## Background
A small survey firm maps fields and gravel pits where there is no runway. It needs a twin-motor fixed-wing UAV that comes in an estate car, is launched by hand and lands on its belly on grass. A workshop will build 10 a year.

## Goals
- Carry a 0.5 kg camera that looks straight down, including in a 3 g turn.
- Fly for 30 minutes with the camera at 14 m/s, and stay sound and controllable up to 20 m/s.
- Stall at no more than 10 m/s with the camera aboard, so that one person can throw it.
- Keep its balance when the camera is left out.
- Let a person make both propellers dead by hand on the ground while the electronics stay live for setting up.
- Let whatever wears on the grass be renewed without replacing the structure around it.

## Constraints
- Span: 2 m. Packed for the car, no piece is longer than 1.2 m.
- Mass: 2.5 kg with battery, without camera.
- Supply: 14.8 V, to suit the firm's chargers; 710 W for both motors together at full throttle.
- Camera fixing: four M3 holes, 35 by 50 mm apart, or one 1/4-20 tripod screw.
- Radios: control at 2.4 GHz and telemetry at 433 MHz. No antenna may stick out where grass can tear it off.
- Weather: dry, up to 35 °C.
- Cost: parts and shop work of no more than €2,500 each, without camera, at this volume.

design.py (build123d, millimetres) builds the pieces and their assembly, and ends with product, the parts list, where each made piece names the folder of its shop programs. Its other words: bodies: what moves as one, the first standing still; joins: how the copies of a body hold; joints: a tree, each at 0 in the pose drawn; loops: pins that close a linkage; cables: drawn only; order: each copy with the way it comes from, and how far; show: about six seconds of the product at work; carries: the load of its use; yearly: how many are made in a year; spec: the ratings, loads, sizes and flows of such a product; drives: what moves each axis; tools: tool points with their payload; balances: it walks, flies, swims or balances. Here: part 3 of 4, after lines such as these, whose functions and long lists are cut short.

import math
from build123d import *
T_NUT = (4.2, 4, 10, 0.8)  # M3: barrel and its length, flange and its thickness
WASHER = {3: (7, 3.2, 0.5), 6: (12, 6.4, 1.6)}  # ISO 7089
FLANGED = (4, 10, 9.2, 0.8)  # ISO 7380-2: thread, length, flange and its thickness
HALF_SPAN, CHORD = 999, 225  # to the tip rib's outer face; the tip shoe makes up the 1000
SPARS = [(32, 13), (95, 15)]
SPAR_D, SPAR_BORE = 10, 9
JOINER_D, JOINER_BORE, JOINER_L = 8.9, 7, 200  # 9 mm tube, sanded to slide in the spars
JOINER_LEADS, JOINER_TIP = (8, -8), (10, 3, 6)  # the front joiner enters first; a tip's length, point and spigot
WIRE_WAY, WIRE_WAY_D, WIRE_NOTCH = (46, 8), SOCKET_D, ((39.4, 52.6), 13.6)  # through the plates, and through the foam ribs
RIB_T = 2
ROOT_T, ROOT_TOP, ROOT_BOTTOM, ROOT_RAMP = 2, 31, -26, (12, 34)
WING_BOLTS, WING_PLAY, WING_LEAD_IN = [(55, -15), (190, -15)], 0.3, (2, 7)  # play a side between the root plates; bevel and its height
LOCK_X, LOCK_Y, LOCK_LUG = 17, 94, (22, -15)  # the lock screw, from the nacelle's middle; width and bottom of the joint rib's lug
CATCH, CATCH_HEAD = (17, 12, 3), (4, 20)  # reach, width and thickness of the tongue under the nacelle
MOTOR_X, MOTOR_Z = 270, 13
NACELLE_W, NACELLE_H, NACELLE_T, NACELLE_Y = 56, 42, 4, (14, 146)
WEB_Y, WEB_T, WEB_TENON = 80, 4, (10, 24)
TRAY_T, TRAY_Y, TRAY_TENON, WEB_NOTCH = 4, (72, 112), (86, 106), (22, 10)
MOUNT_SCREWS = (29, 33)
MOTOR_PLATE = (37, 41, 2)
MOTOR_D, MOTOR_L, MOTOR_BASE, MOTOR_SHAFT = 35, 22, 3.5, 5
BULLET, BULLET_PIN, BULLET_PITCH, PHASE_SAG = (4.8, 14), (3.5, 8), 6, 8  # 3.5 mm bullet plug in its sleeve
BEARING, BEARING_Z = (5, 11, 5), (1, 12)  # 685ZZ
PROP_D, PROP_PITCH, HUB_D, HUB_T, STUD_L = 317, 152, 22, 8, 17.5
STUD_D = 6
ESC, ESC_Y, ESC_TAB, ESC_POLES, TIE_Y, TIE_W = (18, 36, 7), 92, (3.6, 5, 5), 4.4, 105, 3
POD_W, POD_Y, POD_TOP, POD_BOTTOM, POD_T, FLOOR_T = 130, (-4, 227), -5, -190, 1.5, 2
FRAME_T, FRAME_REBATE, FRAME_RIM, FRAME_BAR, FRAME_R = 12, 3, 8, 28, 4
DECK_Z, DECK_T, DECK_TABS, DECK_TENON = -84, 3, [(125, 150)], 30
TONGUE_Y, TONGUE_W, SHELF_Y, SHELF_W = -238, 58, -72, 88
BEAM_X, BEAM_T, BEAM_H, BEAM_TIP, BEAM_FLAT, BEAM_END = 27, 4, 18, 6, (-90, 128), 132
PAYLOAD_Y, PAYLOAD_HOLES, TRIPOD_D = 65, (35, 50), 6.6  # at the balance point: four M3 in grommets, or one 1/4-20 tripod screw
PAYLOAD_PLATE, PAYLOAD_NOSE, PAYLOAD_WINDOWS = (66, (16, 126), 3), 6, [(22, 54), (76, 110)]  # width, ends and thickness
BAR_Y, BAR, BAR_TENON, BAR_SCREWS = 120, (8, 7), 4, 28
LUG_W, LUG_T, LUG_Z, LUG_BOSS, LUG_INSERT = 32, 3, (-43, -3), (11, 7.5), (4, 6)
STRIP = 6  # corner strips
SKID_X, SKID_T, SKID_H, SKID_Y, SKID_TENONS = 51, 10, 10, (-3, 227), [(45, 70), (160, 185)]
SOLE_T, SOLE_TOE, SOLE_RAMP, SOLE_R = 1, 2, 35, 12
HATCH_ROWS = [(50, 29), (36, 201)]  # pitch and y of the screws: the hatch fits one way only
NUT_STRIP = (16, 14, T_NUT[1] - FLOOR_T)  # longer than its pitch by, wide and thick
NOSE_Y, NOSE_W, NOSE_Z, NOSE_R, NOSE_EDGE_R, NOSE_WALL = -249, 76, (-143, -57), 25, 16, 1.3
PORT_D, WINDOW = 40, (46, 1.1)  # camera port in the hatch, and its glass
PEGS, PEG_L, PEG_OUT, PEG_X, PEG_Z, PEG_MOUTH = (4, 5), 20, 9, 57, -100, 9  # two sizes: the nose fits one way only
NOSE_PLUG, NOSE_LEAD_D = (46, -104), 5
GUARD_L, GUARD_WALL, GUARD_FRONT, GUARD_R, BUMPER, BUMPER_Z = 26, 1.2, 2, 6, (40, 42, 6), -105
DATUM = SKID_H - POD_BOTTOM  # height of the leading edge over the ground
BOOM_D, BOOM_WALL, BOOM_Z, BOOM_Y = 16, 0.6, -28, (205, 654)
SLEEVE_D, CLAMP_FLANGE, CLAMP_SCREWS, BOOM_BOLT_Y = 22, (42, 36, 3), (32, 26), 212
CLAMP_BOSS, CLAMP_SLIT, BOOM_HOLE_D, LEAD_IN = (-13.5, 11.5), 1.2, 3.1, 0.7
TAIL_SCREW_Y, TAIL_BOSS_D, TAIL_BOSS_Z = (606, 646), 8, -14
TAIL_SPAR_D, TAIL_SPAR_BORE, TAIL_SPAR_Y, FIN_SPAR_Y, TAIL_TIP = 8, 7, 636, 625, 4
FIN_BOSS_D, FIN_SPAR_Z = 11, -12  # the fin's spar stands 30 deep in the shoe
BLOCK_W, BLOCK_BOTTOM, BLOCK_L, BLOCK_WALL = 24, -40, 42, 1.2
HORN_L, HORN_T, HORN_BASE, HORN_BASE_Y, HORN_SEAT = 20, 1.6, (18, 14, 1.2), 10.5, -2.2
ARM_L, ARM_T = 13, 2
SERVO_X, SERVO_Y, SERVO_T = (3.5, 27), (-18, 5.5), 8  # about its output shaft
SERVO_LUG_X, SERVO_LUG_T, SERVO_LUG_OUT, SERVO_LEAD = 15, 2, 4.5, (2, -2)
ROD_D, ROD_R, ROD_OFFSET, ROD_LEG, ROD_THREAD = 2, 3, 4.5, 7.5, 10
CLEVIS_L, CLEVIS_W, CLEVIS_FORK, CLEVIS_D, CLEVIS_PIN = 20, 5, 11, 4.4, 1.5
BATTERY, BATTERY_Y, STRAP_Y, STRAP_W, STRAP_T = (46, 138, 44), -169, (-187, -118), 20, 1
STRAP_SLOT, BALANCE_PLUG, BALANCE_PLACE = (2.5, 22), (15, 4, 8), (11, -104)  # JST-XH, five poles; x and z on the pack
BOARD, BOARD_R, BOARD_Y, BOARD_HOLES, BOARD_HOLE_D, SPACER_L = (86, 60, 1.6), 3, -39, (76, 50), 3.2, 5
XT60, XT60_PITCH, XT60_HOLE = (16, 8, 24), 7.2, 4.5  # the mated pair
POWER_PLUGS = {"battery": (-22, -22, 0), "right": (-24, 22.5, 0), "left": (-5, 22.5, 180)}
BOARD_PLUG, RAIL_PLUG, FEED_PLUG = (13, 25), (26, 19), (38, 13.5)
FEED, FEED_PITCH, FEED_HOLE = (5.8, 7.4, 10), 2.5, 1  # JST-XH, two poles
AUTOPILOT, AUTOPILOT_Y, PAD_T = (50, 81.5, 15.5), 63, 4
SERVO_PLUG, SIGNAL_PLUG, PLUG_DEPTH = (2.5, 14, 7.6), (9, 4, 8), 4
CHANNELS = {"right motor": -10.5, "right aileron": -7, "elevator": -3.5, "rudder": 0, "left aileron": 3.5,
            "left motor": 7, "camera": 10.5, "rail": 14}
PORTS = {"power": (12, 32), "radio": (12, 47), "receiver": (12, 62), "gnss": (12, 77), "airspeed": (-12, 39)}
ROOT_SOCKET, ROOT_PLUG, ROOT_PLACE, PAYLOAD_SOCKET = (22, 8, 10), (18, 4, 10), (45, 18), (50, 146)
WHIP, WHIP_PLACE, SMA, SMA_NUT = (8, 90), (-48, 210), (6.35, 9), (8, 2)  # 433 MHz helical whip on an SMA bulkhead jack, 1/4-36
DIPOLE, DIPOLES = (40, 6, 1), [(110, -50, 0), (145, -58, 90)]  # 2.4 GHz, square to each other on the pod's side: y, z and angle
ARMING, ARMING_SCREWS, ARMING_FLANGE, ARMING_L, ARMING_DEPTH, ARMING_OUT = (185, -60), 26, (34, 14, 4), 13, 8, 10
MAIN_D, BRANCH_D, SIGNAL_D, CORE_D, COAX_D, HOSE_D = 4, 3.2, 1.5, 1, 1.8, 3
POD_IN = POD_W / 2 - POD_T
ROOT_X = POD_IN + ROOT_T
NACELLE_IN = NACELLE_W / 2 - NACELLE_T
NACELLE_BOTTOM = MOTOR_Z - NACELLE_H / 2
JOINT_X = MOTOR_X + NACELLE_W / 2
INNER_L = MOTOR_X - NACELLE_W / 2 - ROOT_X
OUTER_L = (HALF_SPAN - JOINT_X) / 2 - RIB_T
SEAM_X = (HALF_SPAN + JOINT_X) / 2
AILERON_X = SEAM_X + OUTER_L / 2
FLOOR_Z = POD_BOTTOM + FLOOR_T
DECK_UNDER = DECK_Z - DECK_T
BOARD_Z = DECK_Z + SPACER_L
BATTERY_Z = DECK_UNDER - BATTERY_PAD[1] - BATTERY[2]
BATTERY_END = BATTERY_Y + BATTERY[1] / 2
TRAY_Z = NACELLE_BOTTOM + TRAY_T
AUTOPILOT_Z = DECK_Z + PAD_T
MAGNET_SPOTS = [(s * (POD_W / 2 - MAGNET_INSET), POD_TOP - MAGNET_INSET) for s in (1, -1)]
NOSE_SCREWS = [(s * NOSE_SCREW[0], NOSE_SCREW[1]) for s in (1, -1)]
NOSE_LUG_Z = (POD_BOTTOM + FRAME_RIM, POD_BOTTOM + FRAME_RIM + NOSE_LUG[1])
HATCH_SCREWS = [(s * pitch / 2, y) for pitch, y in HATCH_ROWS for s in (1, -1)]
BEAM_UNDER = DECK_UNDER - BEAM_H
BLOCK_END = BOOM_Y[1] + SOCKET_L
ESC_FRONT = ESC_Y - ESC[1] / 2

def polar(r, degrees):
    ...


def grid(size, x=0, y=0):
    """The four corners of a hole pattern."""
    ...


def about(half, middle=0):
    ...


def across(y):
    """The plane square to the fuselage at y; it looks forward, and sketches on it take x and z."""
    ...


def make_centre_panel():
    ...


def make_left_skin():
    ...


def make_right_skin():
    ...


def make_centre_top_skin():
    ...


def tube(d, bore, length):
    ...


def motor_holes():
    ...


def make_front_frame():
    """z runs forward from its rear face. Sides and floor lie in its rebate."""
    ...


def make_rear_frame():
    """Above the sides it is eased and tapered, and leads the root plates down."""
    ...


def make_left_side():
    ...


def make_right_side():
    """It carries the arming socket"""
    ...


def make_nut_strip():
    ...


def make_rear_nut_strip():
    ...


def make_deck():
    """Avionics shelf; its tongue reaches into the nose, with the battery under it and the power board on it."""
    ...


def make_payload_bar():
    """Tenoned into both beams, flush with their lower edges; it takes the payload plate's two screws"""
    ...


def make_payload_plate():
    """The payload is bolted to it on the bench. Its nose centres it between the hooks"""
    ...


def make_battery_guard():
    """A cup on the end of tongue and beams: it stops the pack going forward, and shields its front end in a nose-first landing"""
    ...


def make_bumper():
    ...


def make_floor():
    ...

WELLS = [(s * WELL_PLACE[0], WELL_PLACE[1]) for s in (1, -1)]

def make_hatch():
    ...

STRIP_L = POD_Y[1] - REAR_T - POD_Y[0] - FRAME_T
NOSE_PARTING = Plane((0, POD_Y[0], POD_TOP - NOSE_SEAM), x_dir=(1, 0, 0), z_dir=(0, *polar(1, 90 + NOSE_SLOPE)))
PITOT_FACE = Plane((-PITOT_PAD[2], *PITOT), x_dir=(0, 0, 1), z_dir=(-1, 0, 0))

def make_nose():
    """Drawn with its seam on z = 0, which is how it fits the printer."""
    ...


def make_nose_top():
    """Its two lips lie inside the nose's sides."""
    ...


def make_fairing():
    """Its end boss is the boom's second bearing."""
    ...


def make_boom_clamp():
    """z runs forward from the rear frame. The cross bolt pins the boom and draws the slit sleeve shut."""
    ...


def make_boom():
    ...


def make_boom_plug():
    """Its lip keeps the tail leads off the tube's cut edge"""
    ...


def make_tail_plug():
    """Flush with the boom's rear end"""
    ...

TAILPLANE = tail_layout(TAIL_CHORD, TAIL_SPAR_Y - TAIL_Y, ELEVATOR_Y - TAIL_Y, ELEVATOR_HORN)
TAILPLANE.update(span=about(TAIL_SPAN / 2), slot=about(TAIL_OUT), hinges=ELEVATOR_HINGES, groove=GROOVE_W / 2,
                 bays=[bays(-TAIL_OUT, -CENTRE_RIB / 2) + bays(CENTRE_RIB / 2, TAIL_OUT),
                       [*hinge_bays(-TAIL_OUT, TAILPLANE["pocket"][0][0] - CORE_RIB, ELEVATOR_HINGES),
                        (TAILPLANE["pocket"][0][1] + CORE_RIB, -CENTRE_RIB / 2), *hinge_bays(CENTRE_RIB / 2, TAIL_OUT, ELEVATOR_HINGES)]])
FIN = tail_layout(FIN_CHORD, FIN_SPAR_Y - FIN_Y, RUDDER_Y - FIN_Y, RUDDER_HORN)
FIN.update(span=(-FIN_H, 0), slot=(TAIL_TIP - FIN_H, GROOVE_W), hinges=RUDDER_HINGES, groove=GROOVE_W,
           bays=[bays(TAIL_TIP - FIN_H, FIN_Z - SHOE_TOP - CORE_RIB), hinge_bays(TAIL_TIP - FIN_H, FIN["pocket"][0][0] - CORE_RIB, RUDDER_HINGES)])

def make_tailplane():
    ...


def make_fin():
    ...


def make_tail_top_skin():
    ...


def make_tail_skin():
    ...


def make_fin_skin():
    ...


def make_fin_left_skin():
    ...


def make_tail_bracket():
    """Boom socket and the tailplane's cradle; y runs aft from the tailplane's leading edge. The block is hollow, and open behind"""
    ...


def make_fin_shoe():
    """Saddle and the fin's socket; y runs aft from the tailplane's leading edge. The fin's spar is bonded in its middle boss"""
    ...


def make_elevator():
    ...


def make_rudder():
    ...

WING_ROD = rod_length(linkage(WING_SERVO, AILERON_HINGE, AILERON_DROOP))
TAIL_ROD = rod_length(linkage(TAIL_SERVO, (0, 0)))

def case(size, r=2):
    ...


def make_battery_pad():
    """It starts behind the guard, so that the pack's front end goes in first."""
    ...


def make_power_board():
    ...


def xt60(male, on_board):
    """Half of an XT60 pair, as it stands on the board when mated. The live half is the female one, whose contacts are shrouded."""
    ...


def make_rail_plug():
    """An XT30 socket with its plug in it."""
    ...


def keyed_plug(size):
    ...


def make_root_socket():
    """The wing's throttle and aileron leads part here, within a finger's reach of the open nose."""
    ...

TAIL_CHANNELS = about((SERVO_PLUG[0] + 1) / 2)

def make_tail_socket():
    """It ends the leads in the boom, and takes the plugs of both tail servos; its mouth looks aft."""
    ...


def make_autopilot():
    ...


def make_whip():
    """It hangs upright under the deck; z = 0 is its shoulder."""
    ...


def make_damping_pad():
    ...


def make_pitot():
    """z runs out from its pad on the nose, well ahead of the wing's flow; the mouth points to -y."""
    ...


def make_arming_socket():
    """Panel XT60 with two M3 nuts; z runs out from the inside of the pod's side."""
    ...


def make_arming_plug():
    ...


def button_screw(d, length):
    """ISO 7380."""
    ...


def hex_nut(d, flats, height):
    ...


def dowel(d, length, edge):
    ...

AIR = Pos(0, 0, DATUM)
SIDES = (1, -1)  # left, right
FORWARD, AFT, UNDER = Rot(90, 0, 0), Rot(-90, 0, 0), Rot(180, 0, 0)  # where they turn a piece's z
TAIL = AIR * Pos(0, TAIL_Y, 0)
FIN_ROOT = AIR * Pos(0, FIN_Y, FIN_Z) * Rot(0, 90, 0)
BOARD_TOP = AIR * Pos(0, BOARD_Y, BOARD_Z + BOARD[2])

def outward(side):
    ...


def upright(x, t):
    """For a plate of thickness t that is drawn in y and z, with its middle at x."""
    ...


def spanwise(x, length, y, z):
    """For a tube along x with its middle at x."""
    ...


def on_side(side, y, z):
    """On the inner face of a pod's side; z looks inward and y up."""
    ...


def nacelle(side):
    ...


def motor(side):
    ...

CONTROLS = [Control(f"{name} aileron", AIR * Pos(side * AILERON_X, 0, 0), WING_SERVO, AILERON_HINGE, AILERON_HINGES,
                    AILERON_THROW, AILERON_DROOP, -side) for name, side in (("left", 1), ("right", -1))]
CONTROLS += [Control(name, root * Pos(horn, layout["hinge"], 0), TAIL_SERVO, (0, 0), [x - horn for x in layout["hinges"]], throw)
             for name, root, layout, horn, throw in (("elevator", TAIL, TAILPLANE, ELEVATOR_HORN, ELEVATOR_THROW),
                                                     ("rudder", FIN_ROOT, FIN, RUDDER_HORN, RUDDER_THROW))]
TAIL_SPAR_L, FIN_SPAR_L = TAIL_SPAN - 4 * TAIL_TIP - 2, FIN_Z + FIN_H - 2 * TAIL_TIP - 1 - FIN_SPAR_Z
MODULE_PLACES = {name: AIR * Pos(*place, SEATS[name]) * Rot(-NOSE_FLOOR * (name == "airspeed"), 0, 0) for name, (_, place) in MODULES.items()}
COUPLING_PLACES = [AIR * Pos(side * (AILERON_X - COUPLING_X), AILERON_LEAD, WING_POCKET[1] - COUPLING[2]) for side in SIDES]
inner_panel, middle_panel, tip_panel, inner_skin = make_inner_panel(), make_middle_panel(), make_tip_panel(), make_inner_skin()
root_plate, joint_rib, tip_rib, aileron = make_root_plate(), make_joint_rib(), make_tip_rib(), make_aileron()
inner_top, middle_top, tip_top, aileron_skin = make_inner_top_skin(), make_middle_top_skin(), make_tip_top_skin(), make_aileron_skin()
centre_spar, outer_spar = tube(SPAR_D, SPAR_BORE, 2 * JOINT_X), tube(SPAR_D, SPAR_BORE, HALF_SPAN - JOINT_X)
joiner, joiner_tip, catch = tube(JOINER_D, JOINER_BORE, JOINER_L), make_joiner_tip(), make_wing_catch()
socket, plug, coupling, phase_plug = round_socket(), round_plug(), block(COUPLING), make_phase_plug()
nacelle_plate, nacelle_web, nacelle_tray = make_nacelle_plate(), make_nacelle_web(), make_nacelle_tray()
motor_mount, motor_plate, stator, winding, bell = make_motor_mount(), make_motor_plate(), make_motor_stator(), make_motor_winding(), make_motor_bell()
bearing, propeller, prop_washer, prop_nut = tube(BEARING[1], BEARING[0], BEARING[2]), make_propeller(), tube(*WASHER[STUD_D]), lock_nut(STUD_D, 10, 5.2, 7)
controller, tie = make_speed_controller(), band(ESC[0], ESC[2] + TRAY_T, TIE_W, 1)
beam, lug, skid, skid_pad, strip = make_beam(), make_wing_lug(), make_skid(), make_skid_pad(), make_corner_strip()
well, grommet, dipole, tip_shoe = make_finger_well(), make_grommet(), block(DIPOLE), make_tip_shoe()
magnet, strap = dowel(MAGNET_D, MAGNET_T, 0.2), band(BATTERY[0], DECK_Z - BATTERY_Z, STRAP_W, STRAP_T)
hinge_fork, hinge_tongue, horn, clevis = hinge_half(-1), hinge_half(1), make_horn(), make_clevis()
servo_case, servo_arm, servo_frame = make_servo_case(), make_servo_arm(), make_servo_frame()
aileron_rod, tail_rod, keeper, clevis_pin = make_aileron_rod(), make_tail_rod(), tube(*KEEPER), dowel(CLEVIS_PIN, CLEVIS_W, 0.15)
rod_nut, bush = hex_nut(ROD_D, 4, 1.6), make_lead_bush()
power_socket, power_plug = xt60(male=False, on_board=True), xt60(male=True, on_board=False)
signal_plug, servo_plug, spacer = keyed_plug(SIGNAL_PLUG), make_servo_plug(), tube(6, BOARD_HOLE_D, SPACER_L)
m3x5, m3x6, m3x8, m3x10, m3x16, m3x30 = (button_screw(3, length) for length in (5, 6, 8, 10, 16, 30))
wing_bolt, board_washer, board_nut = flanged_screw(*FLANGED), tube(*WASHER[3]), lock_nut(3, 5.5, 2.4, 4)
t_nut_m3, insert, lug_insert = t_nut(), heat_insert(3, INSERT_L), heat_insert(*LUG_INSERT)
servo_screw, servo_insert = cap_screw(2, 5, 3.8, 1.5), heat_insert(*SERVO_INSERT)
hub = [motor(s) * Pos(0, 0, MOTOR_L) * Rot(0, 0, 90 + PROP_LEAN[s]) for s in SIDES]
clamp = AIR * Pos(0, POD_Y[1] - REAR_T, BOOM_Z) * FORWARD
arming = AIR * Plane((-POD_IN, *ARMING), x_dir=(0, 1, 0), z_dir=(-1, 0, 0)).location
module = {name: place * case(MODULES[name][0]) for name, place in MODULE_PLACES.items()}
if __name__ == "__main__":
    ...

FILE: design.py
    inlet, *outlets = (BOARD_TOP * Pos(x, y) * Rot(0, 0, turn) for x, y, turn in POWER_PLUGS.values())
    headers = [Pos(x, AUTOPILOT_Y + AUTOPILOT[1] / 2, AUTOPILOT_Z + AUTOPILOT[2] / 2) for x in CHANNELS.values()]
    headers += [Pos(x, BLOCK_END, BOOM_Z) for x in TAIL_CHANNELS]
    joiners = [(s, JOINT_X + lead, y, z) for s in SIDES for lead, (y, z) in zip(JOINER_LEADS, SPARS)]
    nose_joint = AIR * Pos(NOSE_PLUG[0], POD_Y[0], NOSE_PLUG[1]) * FORWARD

    assembly = Compound(children=[
        AIR * Pos(0, 0, DECK_UNDER) * make_deck(),  # Deck-1
        *[upright(s * BEAM_X, BEAM_T) * Pos(0, DECK_UNDER) * beam for s in SIDES],  # Beam
        AIR * Pos(0, BAR_Y, BEAM_UNDER) * make_payload_bar(),  # Payload bar-1
        *[AIR * Pos(x, BAR_Y, BEAM_UNDER + BAR[1]) * insert for x in about(BAR_SCREWS / 2)],  # Bar insert
        AIR * Pos(0, 0, BEAM_UNDER - PAYLOAD_PLATE[2]) * make_payload_plate(),  # Payload plate-1
        *[AIR * Pos(x, y, BEAM_UNDER - PAYLOAD_PLATE[2]) * grommet for x, y in grid(PAYLOAD_HOLES, y=PAYLOAD_Y)],  # Grommet
        *[AIR * Pos(x, BAR_Y, BEAM_UNDER - PAYLOAD_PLATE[2]) * UNDER * m3x10 for x in about(BAR_SCREWS / 2)],  # Payload screw
        AIR * Pos(*PAYLOAD_SOCKET, DECK_UNDER) * UNDER * socket,  # Payload socket-1
        AIR * make_battery_guard(),  # Battery guard-1
        AIR * Pos(0, TONGUE_Y - GUARD_FRONT, BUMPER_Z) * FORWARD * make_bumper(),  # Bumper-1
        AIR * across(POD_Y[0] + FRAME_T).location * make_front_frame(),  # Front frame-1
        AIR * across(POD_Y[1]).location * make_rear_frame(),  # Rear frame-1
        upright(POD_IN + POD_T / 2, POD_T) * make_left_side(),  # Left side-1
        upright(-POD_IN - POD_T / 2, POD_T) * make_right_side(),  # Right side-1
        *[on_side(s, y, z) * lug for s in SIDES for y, z in WING_BOLTS],  # Wing lug
        *[on_side(s, y, z) * Pos(0, 0, LUG_BOSS[1]) * lug_insert for s in SIDES for y, z in WING_BOLTS],  # Lug insert
        AIR * Pos(0, 0, POD_BOTTOM) * make_floor(),  # Floor-1
        *[AIR * Pos(s * (POD_IN - STRIP / 2), POD_Y[0] + FRAME_T + STRIP_L / 2, FLOOR_Z + STRIP / 2) * strip for s in SIDES],  # Corner strip
        *[upright(s * SKID_X, SKID_T) * Pos(0, POD_BOTTOM) * skid_pad for s in SIDES],  # Skid pad
        *[AIR * Pos(s * SKID_X, 0, POD_BOTTOM) * skid for s in SIDES],  # Skid
        AIR * Pos(0, 0, POD_BOTTOM - FLOOR_T) * make_hatch(),  # Hatch-1
        AIR * Pos(0, PAYLOAD_Y, POD_BOTTOM) * dowel(*WINDOW, 0.2),  # Port window-1
        *[AIR * Pos(x, y, POD_BOTTOM - FLOOR_T) * well for x, y in WELLS],  # Finger well
        AIR * Pos(0, HATCH_ROWS[0][1], FLOOR_Z) * make_nut_strip(),  # Nut strip-1
        AIR * Pos(0, HATCH_ROWS[1][1], FLOOR_Z) * make_rear_nut_strip(),  # Rear nut strip-1
        *[AIR * Pos(x, y, FLOOR_Z + NUT_STRIP[2]) * t_nut_m3 for x, y in HATCH_SCREWS],  # Hatch nut
        *[AIR * Pos(x, y, POD_BOTTOM - FLOOR_T) * UNDER * m3x8 for x, y in HATCH_SCREWS],  # Hatch screw
        AIR * NOSE_PARTING.location * make_nose(),  # Nose-1
        AIR * make_nose_top(),  # Nose top-1
        *[AIR * Pos(x, POD_Y[0], z) * AFT * magnet for x, z in MAGNET_SPOTS],  # Frame magnet
        *[AIR * Pos(x, POD_Y[0], z) * FORWARD * magnet for x, z in MAGNET_SPOTS],  # Nose magnet
        AIR * Pos(PEG_X, POD_Y[0] - PEG_OUT, PEG_Z) * AFT * dowel(PEGS[0], PEG_L, 0.4),  # Nose peg-1
        AIR * Pos(-PEG_X, POD_Y[0] - PEG_OUT, PEG_Z) * AFT * dowel(PEGS[1], PEG_L, 0.5),  # Key peg-1
        *[AIR * Pos(x, y, NOSE_LUG_Z[1]) * insert for x, y in NOSE_SCREWS],  # Nose insert
        *[AIR * Pos(x, y, POD_BOTTOM) * UNDER * m3x16 for x, y in NOSE_SCREWS],  # Nose screw
        nose_joint * socket,  # Nose socket-1
        nose_joint * plug,  # Nose plug-1
        AIR * make_fairing(),  # Fairing-1
        *[AIR * Pos(x, POD_Y[1], z) * FORWARD * insert for x, z in grid(CLAMP_SCREWS, y=BOOM_Z)],  # Fairing insert
        clamp * make_boom_clamp(),  # Boom clamp-1
        *[clamp * Pos(x, y, CLAMP_FLANGE[2]) * m3x10 for x, y in grid(CLAMP_SCREWS)],  # Clamp screw
        AIR * Pos(0, BOOM_BOLT_Y, BOOM_Z + CLAMP_BOSS[0]) * UNDER * insert,  # Clamp insert-1
        AIR * Pos(0, BOOM_BOLT_Y, BOOM_Z + CLAMP_BOSS[1]) * button_screw(3, 25),  # Boom bolt-1
        AIR * Pos(0, BOOM_Y[0], BOOM_Z) * AFT * make_boom(),  # Boom-1
        AIR * Pos(0, BOOM_Y[0], BOOM_Z) * AFT * make_boom_plug(),  # Boom plug-1
        AIR * Pos(0, BOOM_Y[0], BOOM_Z) * AFT * make_tail_plug(),  # Tail plug-1
        TAIL * make_tail_bracket(),  # Tail bracket-1
        AIR * Pos(0, BLOCK_END, BOOM_Z) * make_tail_socket(),  # Tail socket-1
        TAIL * make_tailplane(),  # Tailplane-1
        spanwise(0, TAIL_SPAR_L, TAIL_SPAR_Y, 0) * tube(TAIL_SPAR_D, TAIL_SPAR_BORE, TAIL_SPAR_L),  # Tail spar-1
        TAIL * make_tail_top_skin(),  # Tail top skin-1
        TAIL * make_tail_skin(),  # Tail skin-1
        TAIL * Pos(0, TAILPLANE["hinge"], 0) * make_elevator(),  # Elevator-1

        TAIL * make_fin_shoe(),  # Fin shoe-1
        *[AIR * Pos(0, y, TAIL_BOSS_Z) * UNDER * insert for y in TAIL_SCREW_Y],  # Shoe insert
        *[AIR * Pos(0, y, BLOCK_BOTTOM) * UNDER * m3x30 for y in TAIL_SCREW_Y],  # Tail screw
        FIN_ROOT * make_fin(),  # Fin-1
        AIR * Pos(0, FIN_SPAR_Y, FIN_SPAR_Z) * tube(TAIL_SPAR_D, TAIL_SPAR_BORE, FIN_SPAR_L),  # Fin spar-1
        FIN_ROOT * make_fin_skin(),  # Fin skin-1
        FIN_ROOT * make_fin_left_skin(),  # Fin left skin-1
        FIN_ROOT * Pos(0, FIN["hinge"], 0) * make_rudder(),  # Rudder-1
        AIR * make_centre_panel(),  # Centre panel-1
        AIR * make_centre_top_skin(),  # Centre top skin-1
        *[spanwise(0, 2 * JOINT_X, y, z) * centre_spar for y, z in SPARS],  # Centre spar
        *[upright(s * (POD_IN + ROOT_T / 2), ROOT_T) * root_plate for s in SIDES],  # Root plate
        *[AIR * Pos(s * ROOT_X, y, z) * outward(s) * wing_bolt for s in SIDES for y, z in WING_BOLTS],  # Wing bolt
        *[AIR * Pos(s * (ROOT_X + INNER_L / 2), 0, 0) * inner_panel for s in SIDES],  # Inner panel
        *[AIR * Pos(s * (ROOT_X + INNER_L / 2), 0, 0) * inner_skin for s in SIDES],  # Inner skin
        *[AIR * Pos(s * (ROOT_X + INNER_L / 2), 0, 0) * inner_top for s in SIDES],  # Inner top skin
        *[spanwise(s * x, JOINER_L, y, z) * joiner for s, x, y, z in joiners],  # Joiner
        *[AIR * Pos(s * (x + JOINER_L / 2), y, z) * outward(s) * joiner_tip for s, x, y, z in joiners],  # Joiner tip
        *[spanwise(s * SEAM_X, HALF_SPAN - JOINT_X, y, z) * outer_spar for s in SIDES for y, z in SPARS],  # Outer spar
        *[upright(s * (JOINT_X + RIB_T / 2), RIB_T) * joint_rib for s in SIDES],  # Joint rib
        *[AIR * Pos(s * (SEAM_X - OUTER_L / 2), 0, 0) * middle_panel for s in SIDES],  # Middle panel
        *[AIR * Pos(s * (SEAM_X - OUTER_L / 2), 0, 0) * middle_top for s in SIDES],  # Middle top skin
        *[AIR * Pos(s * AILERON_X, 0, 0) * tip_panel for s in SIDES],  # Tip panel
        *[AIR * Pos(s * AILERON_X, 0, 0) * tip_top for s in SIDES],  # Tip top skin
        *[upright(s * (HALF_SPAN - RIB_T / 2), RIB_T) * tip_rib for s in SIDES],  # Tip rib
        *[upright(s * (HALF_SPAN + SOLE_T / 2), SOLE_T) * tip_shoe for s in SIDES],  # Tip shoe
        AIR * Pos(SEAM_X, 0, 0) * make_left_skin(),  # Left skin-1
        AIR * Pos(-SEAM_X, 0, 0) * make_right_skin(),  # Right skin-1
        *[c.horn * aileron for c in CONTROLS[:2]],  # Aileron
        *[c.base * aileron_skin for c in CONTROLS[:2]],  # Aileron skin
        *[place * coupling for place in COUPLING_PLACES],  # Lead coupling
        *[AIR * Pos(s * JOINT_X, *WIRE_WAY) * outward(s) * socket for s in SIDES],  # Wing socket
        *[AIR * Pos(s * JOINT_X, *WIRE_WAY) * outward(s) * plug for s in SIDES],  # Wing plug
        *[AIR * Pos(s * JOINT_X, LOCK_Y, NACELLE_BOTTOM) * Rot(0, 0, 90 - 90 * s) * catch for s in SIDES],  # Wing catch
        *[nacelle(s) * Pos(s * LOCK_X, LOCK_Y, NACELLE_BOTTOM - CATCH[2]) * UNDER * m3x8 for s in SIDES],  # Lock screw
        *[nacelle(s) * Pos(s * LOCK_X, LOCK_Y, TRAY_Z) * t_nut_m3 for s in SIDES],  # Nacelle nut
        *[upright(s * (MOTOR_X + k * (NACELLE_IN + NACELLE_T / 2)), NACELLE_T) * nacelle_plate for s in SIDES for k in (-1, 1)],  # Nacelle plate
        *[nacelle(s) * across(WEB_Y + WEB_T).location * nacelle_web for s in SIDES],  # Nacelle web
        *[nacelle(s) * Pos(0, 0, NACELLE_BOTTOM) * nacelle_tray for s in SIDES],  # Nacelle tray
        *[nacelle(s) * motor_mount for s in SIDES],  # Motor mount
        *[motor(s) * Pos(x, y, -MOTOR_PLATE[2]) * insert for s in SIDES for x, y in grid(MOUNT_SCREWS)],  # Mount insert
        *[motor(s) * Pos(0, 0, -MOTOR_PLATE[2]) * motor_plate for s in SIDES],  # Motor plate
        *[motor(s) * Pos(0, 0, -MOTOR_PLATE[2]) * bush for s in SIDES],  # Lead bush
        *[motor(s) * Pos(x, y, 0) * m3x6 for s in SIDES for x, y in grid(MOUNT_SCREWS)],  # Mount screw
        *[motor(s) * Pos(x, y, -MOTOR_PLATE[2]) * UNDER * m3x5 for s in SIDES for x, y in motor_holes()],  # Motor screw
        *[motor(s) * stator for s in SIDES],  # Motor stator
        *[motor(s) * winding for s in SIDES],  # Motor winding
        *[motor(s) * Pos(0, 0, z) * bearing for s in SIDES for z in BEARING_Z],  # Motor bearing
        *[motor(s) * bell for s in SIDES],  # Motor bell
        *[place * propeller for place in hub],  # Propeller
        *[place * Pos(0, 0, HUB_T) * prop_washer for place in hub],  # Propeller washer
        *[place * Pos(0, 0, HUB_T + WASHER[STUD_D][2]) * prop_nut for place in hub],  # Propeller nut
        *[nacelle(s) * Pos(0, ESC_Y, TRAY_Z) * controller for s in SIDES],  # Speed controller
        *[nacelle(s) * Pos(k * BULLET_PITCH, ESC_FRONT, TRAY_Z + ESC[2] / 2) * FORWARD * phase_plug for s in SIDES for k in (-1, 0, 1)],  # Phase plug
        *[nacelle(s) * Pos(0, TIE_Y, NACELLE_BOTTOM + (TRAY_T + ESC[2]) / 2) * tie for s in SIDES],  # Cable tie
        *[place * hinge_fork for c in CONTROLS for place in c.hinges],  # Hinge fork
        *[place * hinge_tongue for c in CONTROLS for place in c.hinges],  # Hinge tongue
        *[c.horn * horn for c in CONTROLS],  # Horn
        *[c.frame * servo_frame for c in CONTROLS],  # Servo frame
        *[place * servo_insert for c in CONTROLS for place in c.inserts],  # Servo insert
        *[c.case * servo_case for c in CONTROLS],  # Servo case
        *[c.arm * servo_arm for c in CONTROLS],  # Servo arm
        *[place * servo_screw for c in CONTROLS for place in c.screws],  # Servo screw
        *[c.rod * aileron_rod for c in CONTROLS[:2]],  # Aileron rod
        *[c.rod * tail_rod for c in CONTROLS[2:]],  # Tail rod
        *[c.keeper * keeper for c in CONTROLS],  # Rod keeper
        *[c.nut * rod_nut for c in CONTROLS],  # Rod nut
        *[c.clevis * clevis for c in CONTROLS],  # Clevis
        *[c.pin * clevis_pin for c in CONTROLS],  # Clevis pin
        AIR * Pos(0, 0, DECK_UNDER) * make_battery_pad(),  # Battery pad-1
        AIR * Pos(0, BATTERY_Y, BATTERY_Z) * case(BATTERY, 3),  # Battery-1
        AIR * Pos(BALANCE_PLACE[0], BATTERY_END, BALANCE_PLACE[1]) * AFT * keyed_plug(BALANCE_PLUG),  # Balance plug-1
        *[AIR * Pos(0, y, (DECK_Z + BATTERY_Z) / 2) * strap for y in STRAP_Y],  # Battery strap
        AIR * Pos(0, BOARD_Y, BOARD_Z) * make_power_board(),  # Power board-1
        inlet * xt60(male=True, on_board=True),  # Battery inlet-1
        inlet * xt60(male=False, on_board=False),  # Battery plug-1
        *[place * power_socket for place in outlets],  # Power socket
        *[place * power_plug for place in outlets],  # Power plug
        BOARD_TOP * Pos(*BOARD_PLUG) * signal_plug,  # Board plug-1
        BOARD_TOP * Pos(*RAIL_PLUG) * make_rail_plug(),  # Rail plug-1
        BOARD_TOP * Pos(*FEED_PLUG) * keyed_plug(FEED),  # Feed plug-1
        *[AIR * Pos(x, y, DECK_Z) * spacer for x, y in grid(BOARD_HOLES, y=BOARD_Y)],  # Board spacer
        *[AIR * Pos(x, y, DECK_UNDER) * UNDER * board_washer for x, y in grid(BOARD_HOLES, y=BOARD_Y)],  # Board washer
        *[AIR * Pos(x, y, DECK_UNDER - WASHER[3][2]) * UNDER * board_nut for x, y in grid(BOARD_HOLES, y=BOARD_Y)],  # Board nut
        *[BOARD_TOP * Pos(x, y) * m3x16 for x, y in grid(BOARD_HOLES)],  # Board screw
        AIR * Pos(0, AUTOPILOT_Y, DECK_Z) * make_damping_pad(),  # Damping pad-1
        AIR * Pos(0, AUTOPILOT_Y, AUTOPILOT_Z) * make_autopilot(),  # Autopilot-1
        *[AIR * Pos(x, y, AUTOPILOT_Z + AUTOPILOT[2] - PLUG_DEPTH) * signal_plug for x, y in PORTS.values()],  # Signal plug
        *[AIR * place * Pos(0, -PLUG_DEPTH, 0) * servo_plug for place in headers],  # Servo plug
        AIR * Pos(*ROOT_PLACE, DECK_Z) * make_root_socket(),  # Root socket-1
        AIR * Pos(*ROOT_PLACE, DECK_Z + ROOT_SOCKET[2] - PLUG_DEPTH) * keyed_plug(ROOT_PLUG),  # Root plug-1
        module["radio"],  # Telemetry radio-1
        module["gnss"],  # Satellite receiver-1
        module["airspeed"],  # Airspeed sensor-1
        module["receiver"],  # Control receiver-1
        *[on_side(1, y, z) * Rot(0, 0, turn) * dipole for y, z, turn in DIPOLES],  # Dipole antenna
        AIR * Pos(*WHIP_PLACE, DECK_UNDER) * make_whip(),  # Whip antenna-1
        AIR * Pos(*WHIP_PLACE, DECK_Z) * hex_nut(SMA[0], *SMA_NUT),  # Whip nut-1
        AIR * PITOT_FACE.location * make_pitot(),  # Pitot probe-1
        arming * make_arming_socket(),  # Arming socket-1
        *[arming * Pos(s * ARMING_SCREWS / 2, 0, POD_T) * m3x6 for s in SIDES],  # Arming screw
        arming * make_arming_plug(),  # Arming plug-1
    ])


# ================================================================ the product
GREY, GREY_THROUGH, BARE, BLACK = "#9aa0bd paint", "#9aa0bd plastic", "birch", "black plastic"
RED, JET, ORANGE, BROWN = "red rubber", "black rubber", "orange rubber", "#5a3420 rubber"
X, Y, Z = [1, 0, 0], [0, 1, 0], [0, 0, 1]
NX, NY, NZ = [-1, 0, 0], [0, -1, 0], [0, 0, -1]


def spot(place, *offset):
    return [round(v, 3) for v in (place * Pos(*offset or (0, 0, 0))).position]


def way(place, *direction):
    return [round(b - a, 4) for a, b in zip(place.position, (place * Pos(*direction)).position)]


def copies(name, first, count=1):
    return [f"{name}-{first + k}" for k in range(count)]


def thread(d, start, end, male=False, at=(0, 0)):
    return {"male": male, "d": d, "pitch": {2: 0.4, 3: 0.5, 4: 0.7, 6: 1, SMA[0]: 0.706}[d], "from": [*at, start], "to": [*at, end]}


def rod_thread(length):
    return [dict(thread(2, 0, 0, True), **{"from": [0, length - ROD_THREAD, 0], "to": [0, length, 0]})]


def carbon(d, bore, length):
    grams = math.pi / 4 * (d * d - bore * bore) * length * 1.55e-3
    return {"bought": f"carbon fibre tube {d:.0f} x {bore} x {length:.0f}", "material": "carbon fibre", "finish": "#26272b plastic", "grams": round(grams, 1)}


def unit(name, grams, finish=BLACK, **more):
    return {"bought": name, "grams": grams, "finish": finish, **more}


MADE = {
    ("foam", GREY_THROUGH): ["Centre panel", "Inner panel", "Middle panel", "Tip panel", "Aileron", "Tailplane", "Elevator", "Fin", "Rudder", "Skid pad"],
    ("plywood", GREY): ["Centre top skin", "Inner top skin", "Middle top skin", "Tip top skin", "Aileron skin", "Inner skin", "Left skin", "Right skin",
                        "Tail top skin", "Tail skin", "Fin skin", "Fin left skin", "Root plate", "Joint rib", "Tip rib", "Nacelle plate",
                        "Nacelle web", "Nacelle tray", "Front frame", "Left side", "Right side", "Floor", "Hatch"],
    ("plywood", BARE): ["Rear frame", "Deck", "Beam", "Payload plate", "Nut strip", "Rear nut strip"],
    ("spruce", "spruce"): ["Corner strip"],
    ("PA12", GREY): ["Nose", "Nose top", "Fairing", "Tail bracket", "Fin shoe", "Motor mount"],
    ("PA12", GREY_THROUGH): ["Boom clamp", "Boom plug", "Tail plug", "Horn", "Servo frame", "Wing lug", "Wing catch", "Joiner tip", "Payload bar",
                             "Battery guard", "Finger well"],
    ("PC", GREY_THROUGH): ["Skid", "Tip shoe"],
    ("aluminium 7075-T6", GREY): ["Boom"],
    ("aluminium 6061-T6", "aluminium"): ["Motor plate"],
    ("stainless steel 304", "stainless steel"): ["Aileron rod", "Tail rod"],
    ("foam", "black rubber"): ["Damping pad", "Bumper"],  # a soft grade
    ("FR4", "green"): ["Power board"],
}
pieces = {name: {"folder": name.lower().replace(" ", "_"), "material": material, "finish": finish}
          for (material, finish), names in MADE.items() for name in names}
pieces["Aileron rod"]["threads"], pieces["Tail rod"]["threads"] = rod_thread(WING_ROD), rod_thread(TAIL_ROD)

# Screws that go into metal take medium thread locker, which is left out of the joins
STANDARD = {
    "ISO7380 M3x5": ["Motor screw"], "ISO7380 M3x6": ["Mount screw", "Arming screw"], "ISO7380 M3x8": ["Hatch screw", "Lock screw"],
    "ISO7380 M3x10": ["Clamp screw", "Payload screw"], "ISO7380 M3x16": ["Board screw", "Nose screw"], "ISO7380 M3x25": ["Boom bolt"],
    "ISO7380 M3x30": ["Tail screw"], "ISO4762 M2x5": ["Servo screw"], "INSERT M2x3": ["Servo insert"], "INSERT M4x6": ["Lug insert"],
    "INSERT M3x4": ["Mount insert", "Fairing insert", "Clamp insert", "Shoe insert", "Nose insert", "Bar insert"],
    "ISO7089 M3": ["Board washer"], "ISO7089 M6": ["Propeller washer"],
    "ISO4032 M2": ["Rod nut"], "ISO10511 M3": ["Board nut"], "ISO7040 M6": ["Propeller nut"],
    "MAGNET 8x5": ["Frame magnet", "Nose magnet"], "ISO2338 4x20": ["Nose peg"], "ISO2338 5x20": ["Key peg"],
}
pieces.update({name: {"bought": size} for size, names in STANDARD.items() for name in names})

VOLTS, MOTOR_KV, MOTOR_AMPS, MOTOR_PEAK_AMPS = 14.8, 650, 20, 24  # the peak is what the propeller draws at a standstill
SERVO_TORQUE, SERVO_STALL, SERVO_SPEED, SERVO_AMPS = 0.2, 0.3, 500, 0.7
MOTOR = f"brushless outrunner motor 35 mm, {MOTOR_KV} rpm/V, {VOLTS} V {MOTOR_PEAK_AMPS} A 355 W, with two 685ZZ bearings"
SERVO = f"slim wing servo 23.5 x 23.5 x 8, 6 V {SERVO_AMPS} A, {SERVO_STALL} N m, metal gears, with arm"
PACK, YELLOW = f"lithium-polymer flight pack 4S {VOLTS} V 6000 mAh 30C, with balance lead", "#e8b820 plastic"
BLIND_NUT = {"bought": f"pronged T-nut M3 x {T_NUT[1]}", "material": "steel", "finish": "zinc steel", "threads": [thread(3, T_NUT[3], -T_NUT[1])]}
HINGE, CLEVIS = "pinned hinge point 3 mm, nylon", "clevis M2, nylon, with snap-in steel pin"
pieces.update({
    "Centre spar": carbon(SPAR_D, SPAR_BORE, 2 * JOINT_X), "Outer spar": carbon(SPAR_D, SPAR_BORE, HALF_SPAN - JOINT_X),
    "Joiner": carbon(JOINER_D, JOINER_BORE, JOINER_L),
    "Tail spar": carbon(TAIL_SPAR_D, TAIL_SPAR_BORE, TAIL_SPAR_L), "Fin spar": carbon(TAIL_SPAR_D, TAIL_SPAR_BORE, FIN_SPAR_L),
    "Hatch nut": BLIND_NUT, "Nacelle nut": BLIND_NUT,
    "Wing bolt": {"bought": "flanged button-head screw ISO 7380-2 M4x10", "material": "steel", "finish": "zinc steel",
                  "threads": [thread(FLANGED[0], 0, -FLANGED[1], True)]},
    "Motor stator": unit(MOTOR, 33, "#6f738a paint", threads=[thread(3, 0, MOTOR_BASE, at=at) for at in motor_holes()]),
    "Motor winding": unit(MOTOR, 19, "copper"), "Motor bearing": unit(MOTOR, 2, "stainless steel"),
    "Motor bell": unit(MOTOR, 39, "#8a8fa8 paint", threads=[thread(STUD_D, MOTOR_L + HUB_T - 2, MOTOR_L + STUD_L, True)]),
    "Propeller": unit("two-blade propeller 12.5 x 6, bore 6", 18, "#8a8fa8 plastic", material="PA6-GF30"),
    "Speed controller": unit("brushless speed controller 40 A, 2 to 4 cells, with bullet sockets, without regulator", 22),
    "Phase plug": unit("bullet plug 3.5 mm 40 A in its sleeve", 0.8),
    "Lead bush": unit("oval cable bush, rubber", 0.1, "black rubber"),
    "Grommet": unit("anti-vibration grommet for M3, for a 6 mm hole in 3 mm sheet", 0.3, "black rubber", material="rubber"),
    "Port window": unit("glass window 46 x 1.1, anti-reflection coated", 4.5, "clear", material="glass"),
    "Cable tie": unit("cable tie 3 x 100", 0.3, material="PA6", flexible=True),
    "Servo case": unit(SERVO, 10), "Servo arm": unit(SERVO, 1, "white plastic"),
    "Hinge fork": unit(HINGE, 0.15, GREY_THROUGH, material="PA6"), "Hinge tongue": unit(HINGE, 0.15, GREY_THROUGH, material="PA6"),
    "Clevis pin": unit(CLEVIS, 0.1, "stainless steel"),
    "Clevis": unit(CLEVIS, 0.4, "white plastic", material="PA6",
                   threads=[dict(thread(2, 0, 0), **{"from": [0, -CLEVIS_L, 0], "to": [0, -CLEVIS_FORK, 0]})]),
    "Rod keeper": unit("push-on retaining clip for 2 mm rod, spring steel", 0.1, "blackened steel"),
    "Battery": unit(PACK, 580, "#2b4fa0 plastic"), "Balance plug": unit(PACK, 0.4, "white plastic"),
    "Battery pad": unit("self-adhesive hook-and-loop tape 40 wide", 4, "black fabric", material="fabric"),
    "Battery strap": unit("hook-and-loop strap 20 x 300", 4, "black fabric", material="fabric"),
    "Battery inlet": unit("XT60 board connector 60 A, male", 3.5, YELLOW), "Battery plug": unit("XT60 cable connector 60 A, female", 3.5, YELLOW),
    "Power socket": unit("XT60 board connector 60 A, female", 3.5, YELLOW), "Power plug": unit("XT60 cable connector 60 A, male", 3.5, YELLOW),
    "Rail plug": unit("XT30 connector pair 15 A", 2, YELLOW), "Feed plug": unit("JST-XH connector pair, two poles 3 A", 0.5, "white plastic"),
    "Board plug": unit("JST-GH connector pair, six poles", 0.6, "white plastic"),
    "Board spacer": unit("nylon spacer 6 x 3.2 x 5", 0.1, "white plastic", material="PA6"),
    "Autopilot": unit("flight controller 5 V 2 W, with gyroscopes, accelerometers and barometer", 38),
    "Signal plug": unit("JST-GH plug, six poles", 0.3, "white plastic"), "Servo plug": unit("servo plug, three poles at 2.54", 0.4),
    "Telemetry radio": unit("telemetry radio 433 MHz 5 V 0.5 W", 14), "Satellite receiver": unit("GNSS receiver with compass 5 V 0.3 W", 16),
    "Airspeed sensor": unit("differential pressure sensor 5 V 0.1 W", 4), "Control receiver": unit("radio-control receiver 2.4 GHz 5 V 0.3 W", 8),
    "Whip antenna": unit("helical whip antenna 433 MHz on an SMA bulkhead jack", 8, threads=[thread(SMA[0], 0, SMA[1], True)]),
    "Whip nut": unit("SMA bulkhead nut 1/4-36", 0.4, "brass", material="brass", threads=[thread(SMA[0], 0, SMA_NUT[1])]),
    "Dipole antenna": unit("self-adhesive flat dipole antenna 2.4 GHz", 0.5),
    "Pitot probe": unit("pitot-static probe 6 mm with foot", 5, "aluminium"),
    "Arming socket": unit("XT60 panel socket 60 A, female", 7, YELLOW,
                          threads=[thread(3, 0, -ARMING_FLANGE[2], at=(s * ARMING_SCREWS / 2, 0)) for s in SIDES]),
    "Arming plug": unit("XT60 loop key 60 A, the motors' switch", 5, "#c0281e plastic"),
    "Wing socket": unit("round panel socket, three poles 3 A", 1), "Wing plug": unit("round plug, three poles 3 A", 1),
    "Nose socket": unit("round panel socket, four poles 1 A", 1), "Nose plug": unit("round plug, four poles 1 A", 1),
    "Payload socket": unit("round panel socket, five poles 3 A", 1), "Tail socket": unit("round socket for two servo plugs 3 A", 1),
    "Root socket": unit("keyed wire-to-wire socket, ten poles 3 A", 1.5, "white plastic"),
    "Root plug": unit("keyed wire-to-wire plug, ten poles 3 A", 1, "white plastic"),
    "Lead coupling": unit("servo plug and socket with a locking clip, three poles 3 A", 1),
})

bodies, joints, loops, drives, joins = {"airframe": []}, [], [], [], []


def join(how, piece, *others):
    joins.extend([piece, other, how] for other in others)


def put(names, direction=None, travel=40, **more):
    names = [names] if isinstance(names, str) else names
    return {"put": names, **({"from": direction, "travel": travel} if direction else {}), **more}


def group(name, *steps):
    return {"group": name, "steps": list(steps)}


def control_steps(k, surface, fixed, skins, *facing):
    """Enters one control's bodies, joints and joins, and gives the steps that skin its core, hinge its surface and fit its drive."""
    c, n = CONTROLS[k], k + 1
    first = sum(len(other.hinges) for other in CONTROLS[:k]) + 1
    forks, tongues = copies("Hinge fork", first, len(c.hinges)), copies("Hinge tongue", first, len(c.hinges))
    rod = f"Aileron rod-{n}" if k < 2 else f"Tail rod-{n - 2}"
    axis, out, inboard = way(c.horn, 1, 0, 0), way(c.base, 0, 0, -1), way(c.case, 1, 0, 0)
    over, outboard = way(c.base, 0, 0, 1), way(c.case, -1, 0, 0)
    bodies.update({c.name: [surface, *facing, f"Horn-{n}", *tongues], f"{c.name} arm": [f"Servo arm-{n}"],
                   f"{c.name} rod": [rod, f"Rod keeper-{n}", f"Rod nut-{n}", f"Clevis-{n}", f"Clevis pin-{n}"]})
    joints.extend([
        {"name": c.name, "type": "hinge", "on": "airframe", "moves": c.name, "at": spot(c.hinges[1]), "axis": axis, "range": [-c.throw, c.throw]},
        {"name": f"{c.name} servo", "type": "hinge", "on": "airframe", "moves": f"{c.name} arm", "at": spot(c.arm), "axis": axis},
        {"name": f"{c.name} rod", "type": "hinge", "on": f"{c.name} arm", "moves": f"{c.name} rod", "at": spot(c.rod, ROD_OFFSET, 0, 0), "axis": axis}])
    loops.append({"between": [f"{c.name} rod", c.name], "at": spot(c.clevis), "axis": axis})
    drives.append({"joint": c.name, "by": [f"Servo case-{n}", f"Servo arm-{n}"], "rated": round(SERVO_TORQUE * HORN_L / ARM_L, 2),
                   "peak": round(SERVO_STALL * HORN_L / ARM_L, 2), "speed": round(SERVO_SPEED * ARM_L / HORN_L), "brake": False})
    join("glue", surface, *facing, f"Horn-{n}", *tongues)
    join("glue", fixed, f"Servo frame-{n}", *skins, *forks)
    join("clamp", f"Rod keeper-{n}", rod)
    join("press", f"Clevis-{n}", f"Clevis pin-{n}")  # the pin snaps into the fork by hand
    inserts = copies("Servo insert", 2 * n - 1, 2)
    join("press", f"Servo frame-{n}", *inserts)  # knurled, and melted in
    return [group(c.name + " frame", put(f"Servo frame-{n}"), put(inserts, out, 10)), put(f"@{c.name} frame", out), put(skins[0], out), put(skins[1], over),
            group(c.name, put(surface), *[put(piece, over) for piece in facing], put(f"Horn-{n}", way(c.horn, 0, 0, -1)),
                  *[put([fork, tongue], way(c.horn, 0, -1, 0)) for fork, tongue in zip(forks, tongues)]),
            put("@" + c.name, way(c.horn, 0, 1, 0)),
            group(c.name + " pushrod", put(rod), *[put(f"{piece}-{n}", way(c.clevis, 0, 1, 0), 20) for piece in ("Rod nut", "Clevis")]),
            group(c.name + " drive", put([f"Servo case-{n}", f"Servo arm-{n}"]), put(f"@{c.name} pushrod", outboard, 15),
                  put(f"Rod keeper-{n}", inboard, 8)),
            put(f"@{c.name} drive", out), put(copies("Servo screw", 2 * n - 1, 2), out, 20), put(f"Clevis pin-{n}", outboard, 10)]


def side_steps(n):
    """Enters the joins and the propeller drive of one side, and gives the groups that are built for it."""
    side, name = SIDES[n - 1], ("Left", "Right")[n - 1]
    out, inward, tag = [side, 0, 0], [-side, 0, 0], name.lower()
    inner, outer = copies("Nacelle plate", 2 * n - 1, 2)
    spars, centre = copies("Outer spar", 2 * n - 1, 2), copies("Centre spar", 1, 2)
    inserts, motor_parts = copies("Mount insert", 4 * n - 3, 4), [f"Motor stator-{n}", f"Motor winding-{n}", *copies("Motor bearing", 2 * n - 1, 2)]
    bodies[f"{tag} propeller"] = [f"Motor bell-{n}", f"Propeller-{n}", f"Propeller washer-{n}", f"Propeller nut-{n}"]
    joints.append({"name": f"{tag} propeller", "type": "hinge", "on": "airframe", "moves": f"{tag} propeller", "at": spot(motor(side), 0, 0, MOTOR_L / 2), "axis": NY})
    drives.append({"joint": f"{tag} propeller", "by": [f"Motor stator-{n}", f"Motor bell-{n}"], "brake": False,
                   "rated": round(9.55 * MOTOR_AMPS / MOTOR_KV, 2), "peak": round(9.55 * MOTOR_PEAK_AMPS / MOTOR_KV, 2), "speed": round(6 * MOTOR_KV * VOLTS)})
    joiners, tips, lugs, lug_inserts = (copies(piece, 2 * n - 1, 2) for piece in ("Joiner", "Joiner tip", "Wing lug", "Lug insert"))
    phases = copies("Phase plug", 3 * n - 2, 3)
    join("glue", f"Root plate-{n}", "Centre panel-1", f"Inner panel-{n}", *centre)
    join("glue", f"Inner panel-{n}", f"Inner skin-{n}", f"Inner top skin-{n}", inner, *centre)
    for plate in (inner, outer):
        join("glue", plate, f"Nacelle web-{n}", f"Nacelle tray-{n}", f"Motor mount-{n}", *centre)
    join("press", f"Motor mount-{n}", *inserts)  # knurled, and melted in
    join("glue", f"Motor plate-{n}", f"Lead bush-{n}")
    join("press", f"Nacelle tray-{n}", f"Nacelle nut-{n}")  # its prongs bite into the wood
    join("glue", outer, f"Wing socket-{n}")
    join("glue", f"Nacelle tray-{n}", f"Nacelle web-{n}")
    join("glue", f"Nacelle tray-{n}", f"Speed controller-{n}")  # double-sided tape
    join("tie", f"Cable tie-{n}", f"Speed controller-{n}")
    join("press", f"Speed controller-{n}", *phases)  # plugged in
    for spar, joiner, tip in zip(centre, joiners, tips):
        join("glue", joiner, spar, tip)  # joiners, wing socket and wing plug cure with the outer wing slid on as their jig
    for piece in ("Joint rib", "Middle panel", "Tip panel", "Tip rib"):
        join("glue", f"{piece}-{n}", *spars)
    join("glue", f"Joint rib-{n}", f"Middle panel-{n}", f"Wing plug-{n}", f"Wing catch-{n}")
    join("glue", f"Tip panel-{n}", f"Middle panel-{n}", f"Tip rib-{n}")
    join("glue", f"Tip panel-{n}", f"Lead coupling-{n}")  # double-sided tape
    join("glue", f"Tip rib-{n}", f"Tip shoe-{n}")  # contact adhesive, which peels
    join("glue", f"Middle panel-{n}", f"{name} skin-1", f"Middle top skin-{n}")
    join("glue", f"{name} side-1", "Front frame-1", "Rear frame-1", "Deck-1", "Floor-1", f"Corner strip-{n}", *lugs)
    join("glue", "Floor-1", f"Corner strip-{n}")
    join("glue", f"Skid pad-{n}", "Floor-1", f"Skid-{n}")  # contact adhesive, which peels
    join("glue", f"Beam-{n}", "Deck-1", "Front frame-1", "Payload bar-1", "Battery guard-1")
    for lug, insert in zip(lugs, lug_inserts):
        join("press", lug, insert)  # knurled, and melted in
    join("press", f"Power socket-{n}", f"Power plug-{n}")  # plugged in
    return {
        "side": [*[group(lug, put(lug), put(insert, inward)) for lug, insert in zip(lugs, lug_inserts)],
                 group(f"{tag} side", put(f"{name} side-1"), *[put("@" + lug, inward) for lug in lugs]), put(f"@{tag} side", out)],
        "inner wing": [group(f"{tag} inner panel", put(f"Inner panel-{n}"), put(f"Inner skin-{n}", NZ), put(f"Inner top skin-{n}", Z)),
                       group(f"{tag} mount", put(f"Motor mount-{n}"), put(inserts, NY)),
                       group(f"{tag} tray", put(f"Nacelle tray-{n}"), put(f"Nacelle nut-{n}", Z)),
                       group(f"{tag} outer plate", put(outer), put(f"Wing socket-{n}", out)),
                       group(f"{tag} nacelle", put(inner), put(f"Nacelle web-{n}", out), put(f"@{tag} tray", out, 60), put(f"@{tag} mount", out),
                             put(f"@{tag} outer plate", out), put(f"Speed controller-{n}", Y, 75), put(f"Cable tie-{n}", in_place="tied")),
                       put(f"Root plate-{n}", out, JOINT_X), put(f"@{tag} inner panel", out, JOINT_X), put(f"@{tag} nacelle", out, 80),
                       put(joiners, out, JOINER_L), put(tips, out)],
        "outer wing": [group(f"{tag} outer wing", put(f"Joint rib-{n}"), put(f"Wing plug-{n}", inward), put(spars, out),
                             put(f"Middle panel-{n}", Z), put(f"Middle top skin-{n}", Z), put(f"Tip panel-{n}", Z), put(f"Tip rib-{n}", out),
                             *control_steps(n - 1, f"Aileron-{n}", f"Tip panel-{n}", [f"{name} skin-1", f"Tip top skin-{n}"], f"Aileron skin-{n}"),
                             put(f"Lead coupling-{n}", NZ), put(f"Wing catch-{n}", out, 25), put(f"Tip shoe-{n}", out)),
                       put(f"@{tag} outer wing", out, JOINER_L), put(f"Lock screw-{n}", NZ)],
        "motor": [group(f"{tag} motor", put([*motor_parts, f"Motor bell-{n}"]), put(f"Motor plate-{n}", Y), put(f"Lead bush-{n}", Y),
                        put(copies("Motor screw", 4 * n - 3, 4), Y)),
                  put(f"@{tag} motor", NY), put(copies("Mount screw", 4 * n - 3, 4), NY), put(phases, path=[[0, -12, 0], [0, 0, -30]])],
        "propeller": [put(f"Propeller-{n}", NY), put(f"Propeller washer-{n}", NY), put(f"Propeller nut-{n}", NY)]}


SIDE_STEPS = [side_steps(1), side_steps(2)]


def both(stage):
    return SIDE_STEPS[0][stage] + SIDE_STEPS[1][stage]


HEADER_PLUGS, TAIL_PLUGS = copies("Servo plug", 1, len(CHANNELS)), copies("Servo plug", len(CHANNELS) + 1, 2)
BOARD_PARTS = ["Battery inlet-1", *copies("Power socket", 1, 2), "Board plug-1", "Rail plug-1", "Feed plug-1"]
ON_DECK = ["Damping pad-1", "Satellite receiver-1", "Control receiver-1", "Root socket-1"]
join("glue", "Centre panel-1", "Centre top skin-1", *copies("Centre spar", 1, 2))
join("glue", "Deck-1", "Front frame-1", "Rear frame-1", "Payload socket-1", "Battery guard-1")
join("glue", "Floor-1", "Front frame-1", "Rear frame-1", "Nut strip-1", "Rear nut strip-1")
join("glue", "Hatch-1", "Port window-1", *copies("Finger well", 1, 2))
for strip_name, first_nut in (("Nut strip-1", 1), ("Rear nut strip-1", 3)):
    join("press", strip_name, *copies("Hatch nut", first_nut, 2))  # their prongs bite into the wood
join("glue", "Front frame-1", *copies("Frame magnet", 1, 2), "Nose peg-1", "Key peg-1", "Nose socket-1")
join("glue", "Nose-1", "Nose top-1", "Pitot probe-1", "Nose plug-1")  # the plug cures with the nose on its pegs
join("glue", "Nose top-1", *copies("Nose magnet", 1, 2))
for number in (1, 2):
    join("magnet", f"Nose magnet-{number}", f"Frame magnet-{number}")
join("glue", "Fairing-1", "Rear frame-1")
for holder, held in (("Fairing-1", copies("Fairing insert", 1, 4)), ("Boom clamp-1", ["Clamp insert-1"]), ("Fin shoe-1", copies("Shoe insert", 1, 2)),
                     ("Nose-1", copies("Nose insert", 1, 2)), ("Payload bar-1", copies("Bar insert", 1, 2))):
    join("press", holder, *held)  # knurled, and melted in
join("glue", "Boom-1", "Boom plug-1", "Tail plug-1", "Tail bracket-1")
join("glue", "Tail bracket-1", "Tail socket-1")
join("glue", "Tailplane-1", "Tail spar-1")
join("glue", "Fin-1", "Fin spar-1")
join("glue", "Fin shoe-1", "Tailplane-1", "Tail top skin-1", "Fin-1", "Fin spar-1", "Fin skin-1", "Fin left skin-1")
for seat, taped in (("Deck-1", ON_DECK), ("Damping pad-1", ["Autopilot-1"]), ("Battery guard-1", ["Bumper-1", "Telemetry radio-1"]),
                    ("Nose-1", ["Airspeed sensor-1"]), ("Left side-1", copies("Dipole antenna", 1, 2))):
    join("glue", seat, *taped)  # double-sided tape
for socket_name, plugs in (("Autopilot-1", copies("Signal plug", 1, len(PORTS)) + HEADER_PLUGS), ("Tail socket-1", TAIL_PLUGS),
                           ("Root socket-1", ["Root plug-1"]), ("Battery inlet-1", ["Battery plug-1"]), ("Arming socket-1", ["Arming plug-1"])):
    join("press", socket_name, *plugs)  # sprung contacts hold them, and a hand pulls them out
# The three small pairs are drawn as one piece each: the socket is soldered to the board, and the plug pulls out
join("solder", "Power board-1", *BOARD_PARTS)
join("glue", "Battery pad-1", "Deck-1", "Battery-1")  # one half is stuck to the deck and one to the pack, which peels off
for strap in copies("Battery strap", 1, len(STRAP_Y)):
    join("tie", strap, "Battery-1", "Deck-1")

order = [
    put("Deck-1"), group("payload bar", put("Payload bar-1"), put(copies("Bar insert", 1, 2), Z)),
    group("beams", put("Beam-1"), put("@payload bar", NX), put("Beam-2", NX)), put("@beams", NZ),
    put(["Payload socket-1", "Whip antenna-1"], NZ), put("Whip nut-1", Z),
    group("front frame", put("Front frame-1"), put([*copies("Frame magnet", 1, 2), "Nose peg-1", "Key peg-1", "Nose socket-1"], NY)),
    put("@front frame", NY, -TONGUE_Y + 20), put("Rear frame-1", Y), put("Battery guard-1", NY), put("Bumper-1", NY),
    group("floor", put("Floor-1"), put([*copies("Corner strip", 1, 2), "Nut strip-1", "Rear nut strip-1"], Z), put(copies("Hatch nut", 1, 4), Z)),
    put("@floor", NZ), *both("side"), put(copies("Skid pad", 1, 2), NZ), put(copies("Skid", 1, 2), NZ),
    put(copies("Dipole antenna", 1, 2), path=[[-12, 0, 0], [0, 0, 90]]),
    group("fairing", put("Fairing-1"), put(copies("Fairing insert", 1, 4), NY)), put("@fairing", Y),
    group("boom clamp", put("Boom clamp-1"), put("Clamp insert-1", NZ)), put("@boom clamp", Z, 60), put(copies("Clamp screw", 1, 4), NY, 20),
    group("boom", put("Boom-1"), put("Boom plug-1", NY), put("Tail plug-1", Y, 70), put("Tail bracket-1", Y, 80), put("Tail socket-1", Y)),
    put("@boom", Y, 120), put("Boom bolt-1", Z),
    group("tailplane", put("Tailplane-1"), put("Tail spar-1", NZ), *control_steps(2, "Elevator-1", "Tailplane-1", ["Tail skin-1", "Tail top skin-1"])),
    group("fin", put("Fin-1"), put("Fin spar-1", NX), *control_steps(3, "Rudder-1", "Fin-1", ["Fin skin-1", "Fin left skin-1"])),
    group("tail", put("Fin shoe-1"), put(copies("Shoe insert", 1, 2), NZ), put("@tailplane", NZ), put("@fin", Z)),
    put("@tail", Z), put(copies("Tail screw", 1, 2), NZ, 50), put(TAIL_PLUGS, Y, 20),
    put("Arming socket-1", X, 20), put(copies("Arming screw", 1, 2), NX),
    group("power board", put("Power board-1"), put(BOARD_PARTS, Z)),
    put(copies("Board spacer", 1, 4), Z), put("@power board", Z, 90), put(copies("Board screw", 1, 4), Z),
    put(copies("Board washer", 1, 4), NZ, 20), put(copies("Board nut", 1, 4), NZ, 20),
    put([*ON_DECK, "Telemetry radio-1"], Z, 90), put("Autopilot-1", Z, 90), put(copies("Signal plug", 1, len(PORTS)), Z), put(HEADER_PLUGS, Y, 20),
    group("wing", put("Centre panel-1"), put("Centre top skin-1", Z), put(copies("Centre spar", 1, 2), NZ), *both("inner wing"), *both("motor")),

    put("@wing", Z, 60), put(copies("Wing bolt", 1, 2), X), put(copies("Wing bolt", 3, 2), NX),
    put(copies("Power plug", 1, 2), Z), put("Root plug-1", path=[[0, 0, 20], [0, -60, 0]]), *both("outer wing"), *both("propeller"),
    group("payload plate", put("Payload plate-1"), put(copies("Grommet", 1, 4), Z, 10)),
    put("@payload plate", path=[[0, 11, 0], [0, 0, -10], [0, 21, 0], [0, 0, -90]]), put(copies("Payload screw", 1, 2), NZ, 90),
    group("hatch", put("Hatch-1"), put("Port window-1", Z), put(copies("Finger well", 1, 2), NZ)), put("@hatch", NZ), put(copies("Hatch screw", 1, 4), NZ),
    put("Battery pad-1", NZ), put(["Battery-1", "Balance plug-1"], path=[[0, GUARD_L + 2, 0], [0, 0, -60]]),
    put(copies("Battery strap", 1, len(STRAP_Y)), in_place="wound"), put("Battery plug-1", Z),
    group("nose", put("Nose-1"), put([*copies("Nose insert", 1, 2), "Airspeed sensor-1"], Z, 20), put("Pitot probe-1", NX), put("Nose plug-1", Y),
          put("Nose top-1", Z), put(copies("Nose magnet", 1, 2), Y)),
    put("@nose", NY, 20 - NOSE_Y), put(copies("Nose screw", 1, 2), NZ), put("Arming plug-1", NX)]


def cable(d, finish, *corners):
    """A lead through corners in aircraft coordinates, bent at each to a little over three diameters."""
    points = [Vector(p) + Vector(0, 0, DATUM) for p in corners]
    runs = [(b - a).normalized() for a, b in zip(points, points[1:])]
    through = [(points[0], runs[0])]
    for corner, into, out in zip(points[1:], runs, runs[1:]):
        lead = 3.3 * d * math.tan(math.radians(into.get_angle(out)) / 2)
        through += [(corner - into * lead, into), (corner + out * lead, out)]
    through.append((points[-1], runs[-1]))
    return {"d": d, "finish": finish, "through": [["airframe", [round(v, 2) for v in p], [round(v, 3) for v in run]] for p, run in through]}


def flat_lead(*corners, colours=(BROWN, RED, ORANGE)):
    """Cores side by side; those of a servo's lead are minus, plus and signal."""
    points, cores = [Vector(p) for p in corners], []
    for k, colour in enumerate(colours):
        shift = Vector(1, 1, 1) * (0.75 * CORE_D * (k - (len(colours) - 1) / 2))
        tips = [a + shift - run * shift.dot(run) for a, run in ((a, (b - a).normalized()) for a, b in (points[:2], points[:-3:-1]))]
        cores.append(cable(CORE_D, colour, tips[0], *[p + shift for p in points[1:-1]], tips[1]))
    return cores


def channel_lead(channel, *corners):
    """A throttle's lead is a thin pair in one sheath."""
    return [cable(SIGNAL_D, ORANGE, *corners)] if channel.endswith("motor") else flat_lead(*corners)


def on_module(name, *offset):
    x, y, z = spot(MODULE_PLACES[name], *offset)
    return x, y, z - DATUM


def poles(name):
    """Where the plus and the minus lead leave an XT60 on the power board."""
    x, y, turn = POWER_PLUGS[name]
    return [(x + dx, BOARD_Y + y + dy) for dx, dy in (polar(k * XT60_PITCH / 2, turn) for k in (1, -1))]


def servo_lead(control):
    x, y, z = spot(control.case, SERVO_X[1], SERVO_LEAD[0], SERVO_LEAD[1] * sum(a * b for a, b in zip(way(control.case, 0, 0, 1), way(control.base, 0, 0, 1))))
    return x, y, z - DATUM


BOARD_FACE = BOARD_Z + BOARD[2]
PLUG_Z, PORT_Z = BOARD_FACE + XT60[2], AUTOPILOT_Z + AUTOPILOT[2] - PLUG_DEPTH + SIGNAL_PLUG[2]
